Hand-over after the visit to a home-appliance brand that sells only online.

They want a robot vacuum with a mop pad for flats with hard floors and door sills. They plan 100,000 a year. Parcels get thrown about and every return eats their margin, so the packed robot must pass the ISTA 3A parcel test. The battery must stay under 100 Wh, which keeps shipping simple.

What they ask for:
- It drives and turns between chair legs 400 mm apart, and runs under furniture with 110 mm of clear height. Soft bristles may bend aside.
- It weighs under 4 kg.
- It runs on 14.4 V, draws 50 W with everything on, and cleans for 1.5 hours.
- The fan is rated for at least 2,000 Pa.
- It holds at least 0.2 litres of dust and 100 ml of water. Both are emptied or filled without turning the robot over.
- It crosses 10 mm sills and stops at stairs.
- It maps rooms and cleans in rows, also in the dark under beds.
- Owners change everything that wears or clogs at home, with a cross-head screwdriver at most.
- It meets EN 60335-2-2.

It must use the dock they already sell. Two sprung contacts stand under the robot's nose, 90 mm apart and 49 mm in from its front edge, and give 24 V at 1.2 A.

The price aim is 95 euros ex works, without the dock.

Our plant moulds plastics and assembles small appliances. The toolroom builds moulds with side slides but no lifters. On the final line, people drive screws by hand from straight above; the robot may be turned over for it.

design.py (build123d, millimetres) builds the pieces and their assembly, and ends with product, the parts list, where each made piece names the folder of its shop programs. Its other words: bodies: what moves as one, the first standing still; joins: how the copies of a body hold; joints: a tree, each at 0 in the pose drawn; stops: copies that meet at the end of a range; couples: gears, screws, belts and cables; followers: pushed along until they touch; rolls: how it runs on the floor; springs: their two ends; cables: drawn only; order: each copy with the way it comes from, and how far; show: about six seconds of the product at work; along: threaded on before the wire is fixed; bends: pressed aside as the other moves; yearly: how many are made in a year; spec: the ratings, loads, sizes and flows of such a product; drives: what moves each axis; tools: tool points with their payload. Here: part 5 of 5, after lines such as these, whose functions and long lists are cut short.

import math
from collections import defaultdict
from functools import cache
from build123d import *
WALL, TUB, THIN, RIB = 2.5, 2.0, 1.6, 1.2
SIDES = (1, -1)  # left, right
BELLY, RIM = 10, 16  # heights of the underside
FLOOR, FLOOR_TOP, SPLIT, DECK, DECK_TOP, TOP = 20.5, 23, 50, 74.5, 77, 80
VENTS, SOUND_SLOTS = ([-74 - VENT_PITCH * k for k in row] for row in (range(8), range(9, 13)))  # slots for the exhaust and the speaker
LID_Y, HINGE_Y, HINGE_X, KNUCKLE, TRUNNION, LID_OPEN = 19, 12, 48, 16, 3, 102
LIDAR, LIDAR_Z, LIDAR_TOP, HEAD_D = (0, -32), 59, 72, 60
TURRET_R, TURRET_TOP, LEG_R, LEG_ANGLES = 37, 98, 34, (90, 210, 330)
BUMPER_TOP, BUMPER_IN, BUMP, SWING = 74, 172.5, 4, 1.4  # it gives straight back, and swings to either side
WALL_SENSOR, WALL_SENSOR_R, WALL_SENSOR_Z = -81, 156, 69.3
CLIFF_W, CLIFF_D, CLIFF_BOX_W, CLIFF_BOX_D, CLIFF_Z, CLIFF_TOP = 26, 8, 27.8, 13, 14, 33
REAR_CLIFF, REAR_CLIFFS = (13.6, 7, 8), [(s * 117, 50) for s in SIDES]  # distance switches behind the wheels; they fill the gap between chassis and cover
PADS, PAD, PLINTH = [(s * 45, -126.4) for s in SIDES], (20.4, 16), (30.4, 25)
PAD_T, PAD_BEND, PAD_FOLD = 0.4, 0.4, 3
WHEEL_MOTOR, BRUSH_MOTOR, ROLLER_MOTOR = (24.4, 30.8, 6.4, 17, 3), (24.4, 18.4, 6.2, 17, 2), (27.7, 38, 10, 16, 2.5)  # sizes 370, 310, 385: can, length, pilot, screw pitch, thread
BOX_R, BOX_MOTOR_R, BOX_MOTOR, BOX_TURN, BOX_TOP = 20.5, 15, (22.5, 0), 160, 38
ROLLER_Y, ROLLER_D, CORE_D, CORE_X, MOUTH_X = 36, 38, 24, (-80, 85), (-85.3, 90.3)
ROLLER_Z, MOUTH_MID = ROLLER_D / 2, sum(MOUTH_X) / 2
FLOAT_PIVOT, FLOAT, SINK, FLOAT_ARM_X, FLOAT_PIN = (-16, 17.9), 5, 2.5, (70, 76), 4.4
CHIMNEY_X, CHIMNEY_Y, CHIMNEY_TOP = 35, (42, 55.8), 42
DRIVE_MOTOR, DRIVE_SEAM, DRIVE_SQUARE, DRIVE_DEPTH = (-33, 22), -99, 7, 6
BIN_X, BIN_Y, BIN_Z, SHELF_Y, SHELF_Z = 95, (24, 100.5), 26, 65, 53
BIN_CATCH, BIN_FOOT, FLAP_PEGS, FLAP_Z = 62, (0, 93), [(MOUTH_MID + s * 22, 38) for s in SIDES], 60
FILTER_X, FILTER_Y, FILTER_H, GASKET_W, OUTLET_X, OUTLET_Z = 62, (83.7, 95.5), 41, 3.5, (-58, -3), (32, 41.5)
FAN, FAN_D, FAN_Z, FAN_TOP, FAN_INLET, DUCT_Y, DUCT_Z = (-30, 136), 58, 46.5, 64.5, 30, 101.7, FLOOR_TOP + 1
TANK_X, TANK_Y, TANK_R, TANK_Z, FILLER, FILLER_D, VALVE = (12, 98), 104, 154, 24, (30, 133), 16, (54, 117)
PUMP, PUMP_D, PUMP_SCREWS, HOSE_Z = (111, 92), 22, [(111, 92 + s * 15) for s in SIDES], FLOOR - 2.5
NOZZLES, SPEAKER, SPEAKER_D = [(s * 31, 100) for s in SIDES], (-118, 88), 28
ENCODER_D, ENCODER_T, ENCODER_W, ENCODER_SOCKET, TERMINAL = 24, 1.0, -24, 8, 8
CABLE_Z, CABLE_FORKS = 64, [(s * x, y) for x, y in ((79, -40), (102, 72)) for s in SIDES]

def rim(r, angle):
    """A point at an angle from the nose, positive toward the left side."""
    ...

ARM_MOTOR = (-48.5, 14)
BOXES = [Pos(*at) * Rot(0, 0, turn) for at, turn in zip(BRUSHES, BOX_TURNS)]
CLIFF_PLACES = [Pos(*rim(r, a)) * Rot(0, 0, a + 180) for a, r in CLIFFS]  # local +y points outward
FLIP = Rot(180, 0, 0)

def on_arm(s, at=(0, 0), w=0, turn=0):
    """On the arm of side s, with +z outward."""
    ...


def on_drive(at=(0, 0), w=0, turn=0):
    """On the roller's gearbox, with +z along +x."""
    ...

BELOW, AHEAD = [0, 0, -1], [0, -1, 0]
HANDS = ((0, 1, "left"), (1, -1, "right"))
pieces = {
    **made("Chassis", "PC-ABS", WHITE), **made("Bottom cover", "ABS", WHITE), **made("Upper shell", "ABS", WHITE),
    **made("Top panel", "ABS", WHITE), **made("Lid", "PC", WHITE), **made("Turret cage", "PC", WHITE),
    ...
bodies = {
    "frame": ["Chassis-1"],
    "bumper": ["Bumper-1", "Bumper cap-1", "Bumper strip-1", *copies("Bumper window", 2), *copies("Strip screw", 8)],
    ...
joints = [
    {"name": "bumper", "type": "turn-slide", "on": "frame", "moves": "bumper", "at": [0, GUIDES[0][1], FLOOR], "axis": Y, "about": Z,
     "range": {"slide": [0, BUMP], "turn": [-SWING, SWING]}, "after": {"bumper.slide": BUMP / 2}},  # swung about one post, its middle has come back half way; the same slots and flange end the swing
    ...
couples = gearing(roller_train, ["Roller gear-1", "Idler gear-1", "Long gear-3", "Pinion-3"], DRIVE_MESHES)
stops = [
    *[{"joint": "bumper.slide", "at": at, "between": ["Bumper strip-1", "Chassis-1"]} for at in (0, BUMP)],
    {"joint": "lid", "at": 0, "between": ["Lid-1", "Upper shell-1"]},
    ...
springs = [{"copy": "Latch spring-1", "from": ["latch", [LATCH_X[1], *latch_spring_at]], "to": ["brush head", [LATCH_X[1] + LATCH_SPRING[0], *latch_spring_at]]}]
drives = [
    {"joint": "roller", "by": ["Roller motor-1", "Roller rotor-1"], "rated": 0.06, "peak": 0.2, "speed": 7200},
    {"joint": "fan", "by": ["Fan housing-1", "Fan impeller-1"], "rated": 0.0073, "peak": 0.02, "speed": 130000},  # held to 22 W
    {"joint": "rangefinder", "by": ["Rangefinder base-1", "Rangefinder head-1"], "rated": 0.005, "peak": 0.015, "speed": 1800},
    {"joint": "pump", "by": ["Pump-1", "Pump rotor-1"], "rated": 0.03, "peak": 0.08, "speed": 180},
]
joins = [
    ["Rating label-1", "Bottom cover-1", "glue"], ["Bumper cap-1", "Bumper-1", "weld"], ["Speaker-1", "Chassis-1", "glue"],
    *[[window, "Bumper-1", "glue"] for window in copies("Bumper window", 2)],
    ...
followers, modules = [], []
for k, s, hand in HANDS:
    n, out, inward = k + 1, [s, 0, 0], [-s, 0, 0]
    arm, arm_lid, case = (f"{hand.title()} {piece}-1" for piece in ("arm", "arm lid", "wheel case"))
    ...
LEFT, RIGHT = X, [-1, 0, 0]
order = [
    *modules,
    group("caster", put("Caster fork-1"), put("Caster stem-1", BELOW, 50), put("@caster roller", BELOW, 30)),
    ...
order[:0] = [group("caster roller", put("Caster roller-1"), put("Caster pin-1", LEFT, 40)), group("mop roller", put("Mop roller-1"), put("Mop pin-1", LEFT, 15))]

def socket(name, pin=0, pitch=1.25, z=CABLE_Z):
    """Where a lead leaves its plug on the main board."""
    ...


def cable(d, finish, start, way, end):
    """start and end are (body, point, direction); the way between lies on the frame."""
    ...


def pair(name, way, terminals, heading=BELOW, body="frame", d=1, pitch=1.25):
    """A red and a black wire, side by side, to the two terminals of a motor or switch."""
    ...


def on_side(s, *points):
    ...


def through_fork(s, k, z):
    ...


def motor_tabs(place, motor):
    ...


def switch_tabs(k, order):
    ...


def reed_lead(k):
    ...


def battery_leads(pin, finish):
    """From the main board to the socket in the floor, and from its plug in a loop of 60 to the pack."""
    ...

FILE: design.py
# Rails
#   VBAT  battery through a 6.3 A fuse, 11.6 to 16.8 V, 3.5 A at full power; charged at 1.2 A by the LT3652HV from the 24 V pads
#   VM    VBAT through a MOSFET of 12 milliohms, 3.0 A, and 6.0 A with all motors stalled. The stop key and the watchdog each clear a latch that switches it off,
#         and with it wheels, brushes and fan; a second MOSFET on the same latch stops the pump. It stays off until the controller sets the latch again
#   VIN   the higher of the pads and the switched battery, through two diodes, so that it wakes on the dock with a flat battery. The power key
#         switches the battery on, and the controller holds it on; let go, the board takes about 10 uA from the pack
#   +5V   AP63205 from VIN, 2 A, switched by the radio module: rangefinder, pump, speaker amplifier
#   +3V3  AP63203 from VIN, 2 A: controller, radio module, inertial unit, sensors
# Loads, each by the socket of its name
#   wheel motors    a DRV8870 each on VM, limited to 0.6 A; six-core cable to the encoder board, whose Hall sensors go to two timer inputs
#   roller motor    DRV8870 on VM, limited to 2.5 A; its current is measured, and it backs out of a jam; two wires
#   brush motors    a DRV8870 each on VM, limited to 0.36 A, measured and reversed likewise; two wires each, crossed at the right socket, so that they turn opposite ways
#   fan             its own driver on VM, held to 22 W, 1.5 A; four-core cable with PWM and tachometer
#   pump, speaker   low-side MOSFETs and PAM8302 on +5V; two wires each, the pump's on the outer pins of the only three-way GH socket
#   rangefinder     +5V, serial line to the radio module, motor PWM; two wires and a three-core cable
#   cliff and wall sensors   +3V3, pulsed diode, analogue input; four-core cables
#   rear cliff sensors   +3V3, digital input; three-core cables on the only ZH sockets; their plugs are fitted once the leads are through the floor
#   bump and drop switches   pulled-up inputs; two wires each
#   reed switches   pulled-up inputs, a two-core lead each, on the only SH socket: no fan or roller without the bin, no pump without the mop plate
#   keys, lamps and two dock receivers sit on the main board. There are no brakes: the drivers short the motors.
RED, SHEATH, HOSE, SOCKET_H = "red rubber", "black rubber", "#dcdcd6 rubber", 3.2
cables = [
    *[lead for pin, finish in ((-1, SHEATH), (0, "white rubber"), (1, RED)) for lead in battery_leads(pin, finish)],
    *[cable(d, finish, socket("rangefinder", pin), [(26 - pin, -65 + pin / 2, 61), (16 - pin / 2, -59 + pin, 56.6)], ("frame", (5, LIDAR[1] - 26 + pin, LIDAR_Z - 2.5), RIGHT))
      for pin, d, finish in ((-2, 1, RED), (-1, 1, SHEATH), (1, 2, "grey rubber"))],
    cable(3, SHEATH, socket("fan", z=CABLE_Z + 1), [(-53, -63, 65.5), (-72, -57, 66.5), *through_fork(-1, 0, 66.5), (-88, -8, 66), (-101, 22, 65), *through_fork(-1, 1, 65), (-97, 102, 66), (-74, 127, 67.5)], ("frame", (FAN[0] - 23, FAN[1], FAN_TOP + 2.5), LEFT)),
    *pair("speaker", [(-61, -63, 63.5), (-74, -53, 63.3), *through_fork(-1, 0, 63.3), (-88, -8, 63), (-101, 22, 62), *through_fork(-1, 1, 61.8), (-108, 84, 54), (-117, 79, 40)], [(SPEAKER[0] + s * 3, SPEAKER[1] - 10.5, FLOOR_TOP + 5) for s in SIDES]),
    *pair("roller", [(-41, -61, 63), (-45, -38, 55), (-42, -17, 46.5), (-39.5, -5, 43.5)], motor_tabs(on_drive(DRIVE_MOTOR, 0, 20) * FLIP, ROLLER_MOTOR), RIGHT, "brush head", 1.4, 2.5),
    *pair("left extra", [(82, -94, 67), (86, -78, 68), (80, -58, 65), *through_fork(1, 0, 64), (88, -8, 64), (101, 22, 63), *through_fork(1, 1, 62), (107, 87, 63)], [(PUMP[0] + s * 5, PUMP[1], FLOOR_TOP + 32) for s in SIDES], pitch=2.5),
    cable(1.8, SHEATH, socket("right extra"), [(-90, -97, 66), (-116, -91, 66), (-137, -73, 68), (-141, -52, 69), (-140.5, -32, 69.3)], ("frame", (*rim(WALL_SENSOR_R - SOCKET_H, WALL_SENSOR), WALL_SENSOR_Z), (*rim(1, WALL_SENSOR), 0))),
    cable(1.4, SHEATH, socket("reeds", 1, 1), [(58, -63, 65.5), (73, -55, 66.5), *[(x - 0.9, y, z) for x, y, z in through_fork(1, 0, 66.5)], (85.5, -8, 67.5), (78, 14, 72)], ("frame", reed_lead(0), BELOW)),
    cable(1.4, SHEATH, socket("reeds", -1, 1), [(60, -64.5, 65.5), (74.5, -56.5, 66.5), *[(x + 0.9, y, z) for x, y, z in through_fork(1, 0, 66.5)], (89, -8, 66.5), (101, 22, 65.5), *through_fork(1, 1, 65),
                                             (112, 81, 62), (123, 89, 53)], ("frame", reed_lead(1), BELOW)),
    # hoses: tank to pump, pump to the left outlet, and on to the right one
    cable(4, HOSE, ("frame", (VALVE[0] + 9, VALVE[1], HOSE_Z), LEFT), [], ("frame", (PUMP[0] - 14, PUMP[1] + 8.2, HOSE_Z), LEFT)),
    cable(4, HOSE, ("frame", (PUMP[0] - 14, PUMP[1] - 8.2, HOSE_Z), RIGHT), [], ("frame", (NOZZLES[0][0] + 9, NOZZLES[0][1], HOSE_Z), RIGHT)),
    cable(4, HOSE, ("frame", (NOZZLES[0][0] - 9, NOZZLES[0][1], HOSE_Z), RIGHT), [], ("frame", (NOZZLES[1][0] + 9, NOZZLES[1][1], HOSE_Z), RIGHT)),
]
for k, s, hand in HANDS:
    encoder_plug = on_arm(s, (ARM_MOTOR[0], ARM_MOTOR[1] - ENCODER_SOCKET), ENCODER_W - SOCKET_H).position
    front_plug, side_plug = ((CLIFF_PLACES[k + n] * Pos(0, (CLIFF_BOX_D + 0.3) / 2, CLIFF_TOP + SOCKET_H)).position for n in (0, 2))
    cables += [
        cable(2.4, SHEATH, socket(f"{hand} wheel"), on_side(s, (79, -81, 62), (77, -72, 52), (75, -61, 43)), (f"{hand} suspension", encoder_plug, [s, 0, 0])),
        cable(1.8, SHEATH, socket(f"{hand} side cliff"), on_side(s, (95, -112, 62), (120, -96, 55), (137, -78, 47)), ("frame", side_plug, BELOW)),
        cable(1.8, SHEATH, socket(f"{hand} front cliff"), on_side(s, (47, -146, 58), (45.5, -149, 47)), ("frame", front_plug, BELOW)),
        cable(1.4, SHEATH, socket(f"{hand} rear cliff"), on_side(s, (24, -63.5, 67.5), (44, -60, 70), (66, -57, 70.2)) + through_fork(s, 0, 69.3)
              + on_side(s, (91, -8, 69.5), (102, 22, 69.2), (104, 44, 68), (111, 49.5, 58), (117, 50, 42)), ("frame", (*REAR_CLIFFS[k], FLOOR), BELOW)),
        cable(1.4, RED if s > 0 else SHEATH, socket(f"{hand} pad"), on_side(s, (57.5, -138.5, 58), (57.2, -133, 42), (56.5, -127.5, 24)), ("frame", (s * (PADS[0][0] + 8.5), PADS[0][1], BELLY + THIN + PAD_T), BELOW)),
        *pair(f"{hand} brush", on_side(s, (78, -103, 65)), motor_tabs(BOXES[k] * Pos(*BOX_MOTOR, BOX_TOP + THIN) * Rot(0, 0, 100) * FLIP, BRUSH_MOTOR)),
        *pair(f"{hand} bump", on_side(s, (66, -131, 59), (69.5, -124, 47)), switch_tabs(k, -1)),
        *pair(f"{hand} drop", on_side(s, (69, -61, 62), (76, -52, 61.2)) + through_fork(s, 0, 61.2) + on_side(s, (84, -23, 58), (95, -19.5, 51)), switch_tabs(k + 2, 1)),
    ]

flows = [
    {"of": "air", "in": [MOUTH_MID, ROLLER_Y + 15, ROLLER_Z - 10], "out": [MOUTH_MID, sum(CHIMNEY_Y) / 2, FLAP_Z - 2], "bore": 6},  # brush chamber to the bin's flap
    {"of": "air", "in": [FAN[0] - 7, FILTER_Y[1] + 1.5, sum(OUTLET_Z) / 2], "out": [VENTS[3], FAN[1] + 1, (FAN_Z + FAN_TOP) / 2], "bore": 3},  # filter to the slots
    {"of": "water", "in": [*VALVE, TANK_Z + 10], "out": [VALVE[0] + 8, VALVE[1], HOSE_Z], "bore": 1.5},  # tank to the pump's hose
]
cleaning = {"left brush": 1080, "right brush": 1080, "roller": 2160, "rangefinder": 1440, "fan": 3600, "pump": 360}
product = {
    "name": "Robot vacuum with mop",
    "yearly": 100000,
    "pieces": pieces,
    "bodies": bodies,
    "joins": joins,
    "joints": joints,
    "stops": stops,
    "couples": couples,
    "followers": followers,
    "springs": springs,
    "bends": [["Leaf spring-1", "Bumper-1"], ["Suction duct-1", "Bin-1"], ["Suction duct-1", "Chassis-1"]],  # the bellows folds between the head and the roof
    "drives": drives,
    "rolls": {"along": AHEAD, "wheels": [["left wheel", "Tyre-1"], ["right wheel", "Tyre-2"], ["caster roller", "Caster roller-1"]]},
    "tools": [{"on": "Bin-1", "at": [0, SHELF_Y + 10, SHELF_Z], "payload_kg": 0.15}, {"on": "Tank-1", "at": [*VALVE, SPLIT], "payload_kg": 0.12}],
    "cables": cables,
    "order": order,
    "show": [
        {"move": {"roll": 400, **cleaning}, "seconds": 3, "steady": True},
        {"move": {"bumper.slide": BUMP / 2, "brush head": FLOAT}, "seconds": 0.4},
        {"move": {"bumper.turn": SWING}, "seconds": 0.3},
        {"move": {"bumper.slide": 0, "bumper.turn": 0, "brush head": 0, "roll": 250, **{name: 1.5 * angle for name, angle in cleaning.items()}}, "seconds": 1.4},
        {"move": {"lid": LID_OPEN}, "seconds": 0.8},
        {"move": {"bin": 45}, "seconds": 0.7},
    ],
    "spec": {"size": [None, None, TURRET_TOP], "grams": 3500, "volts": 14.4, "watts": 50, "run_hours": 1.5, "flows": flows},
}
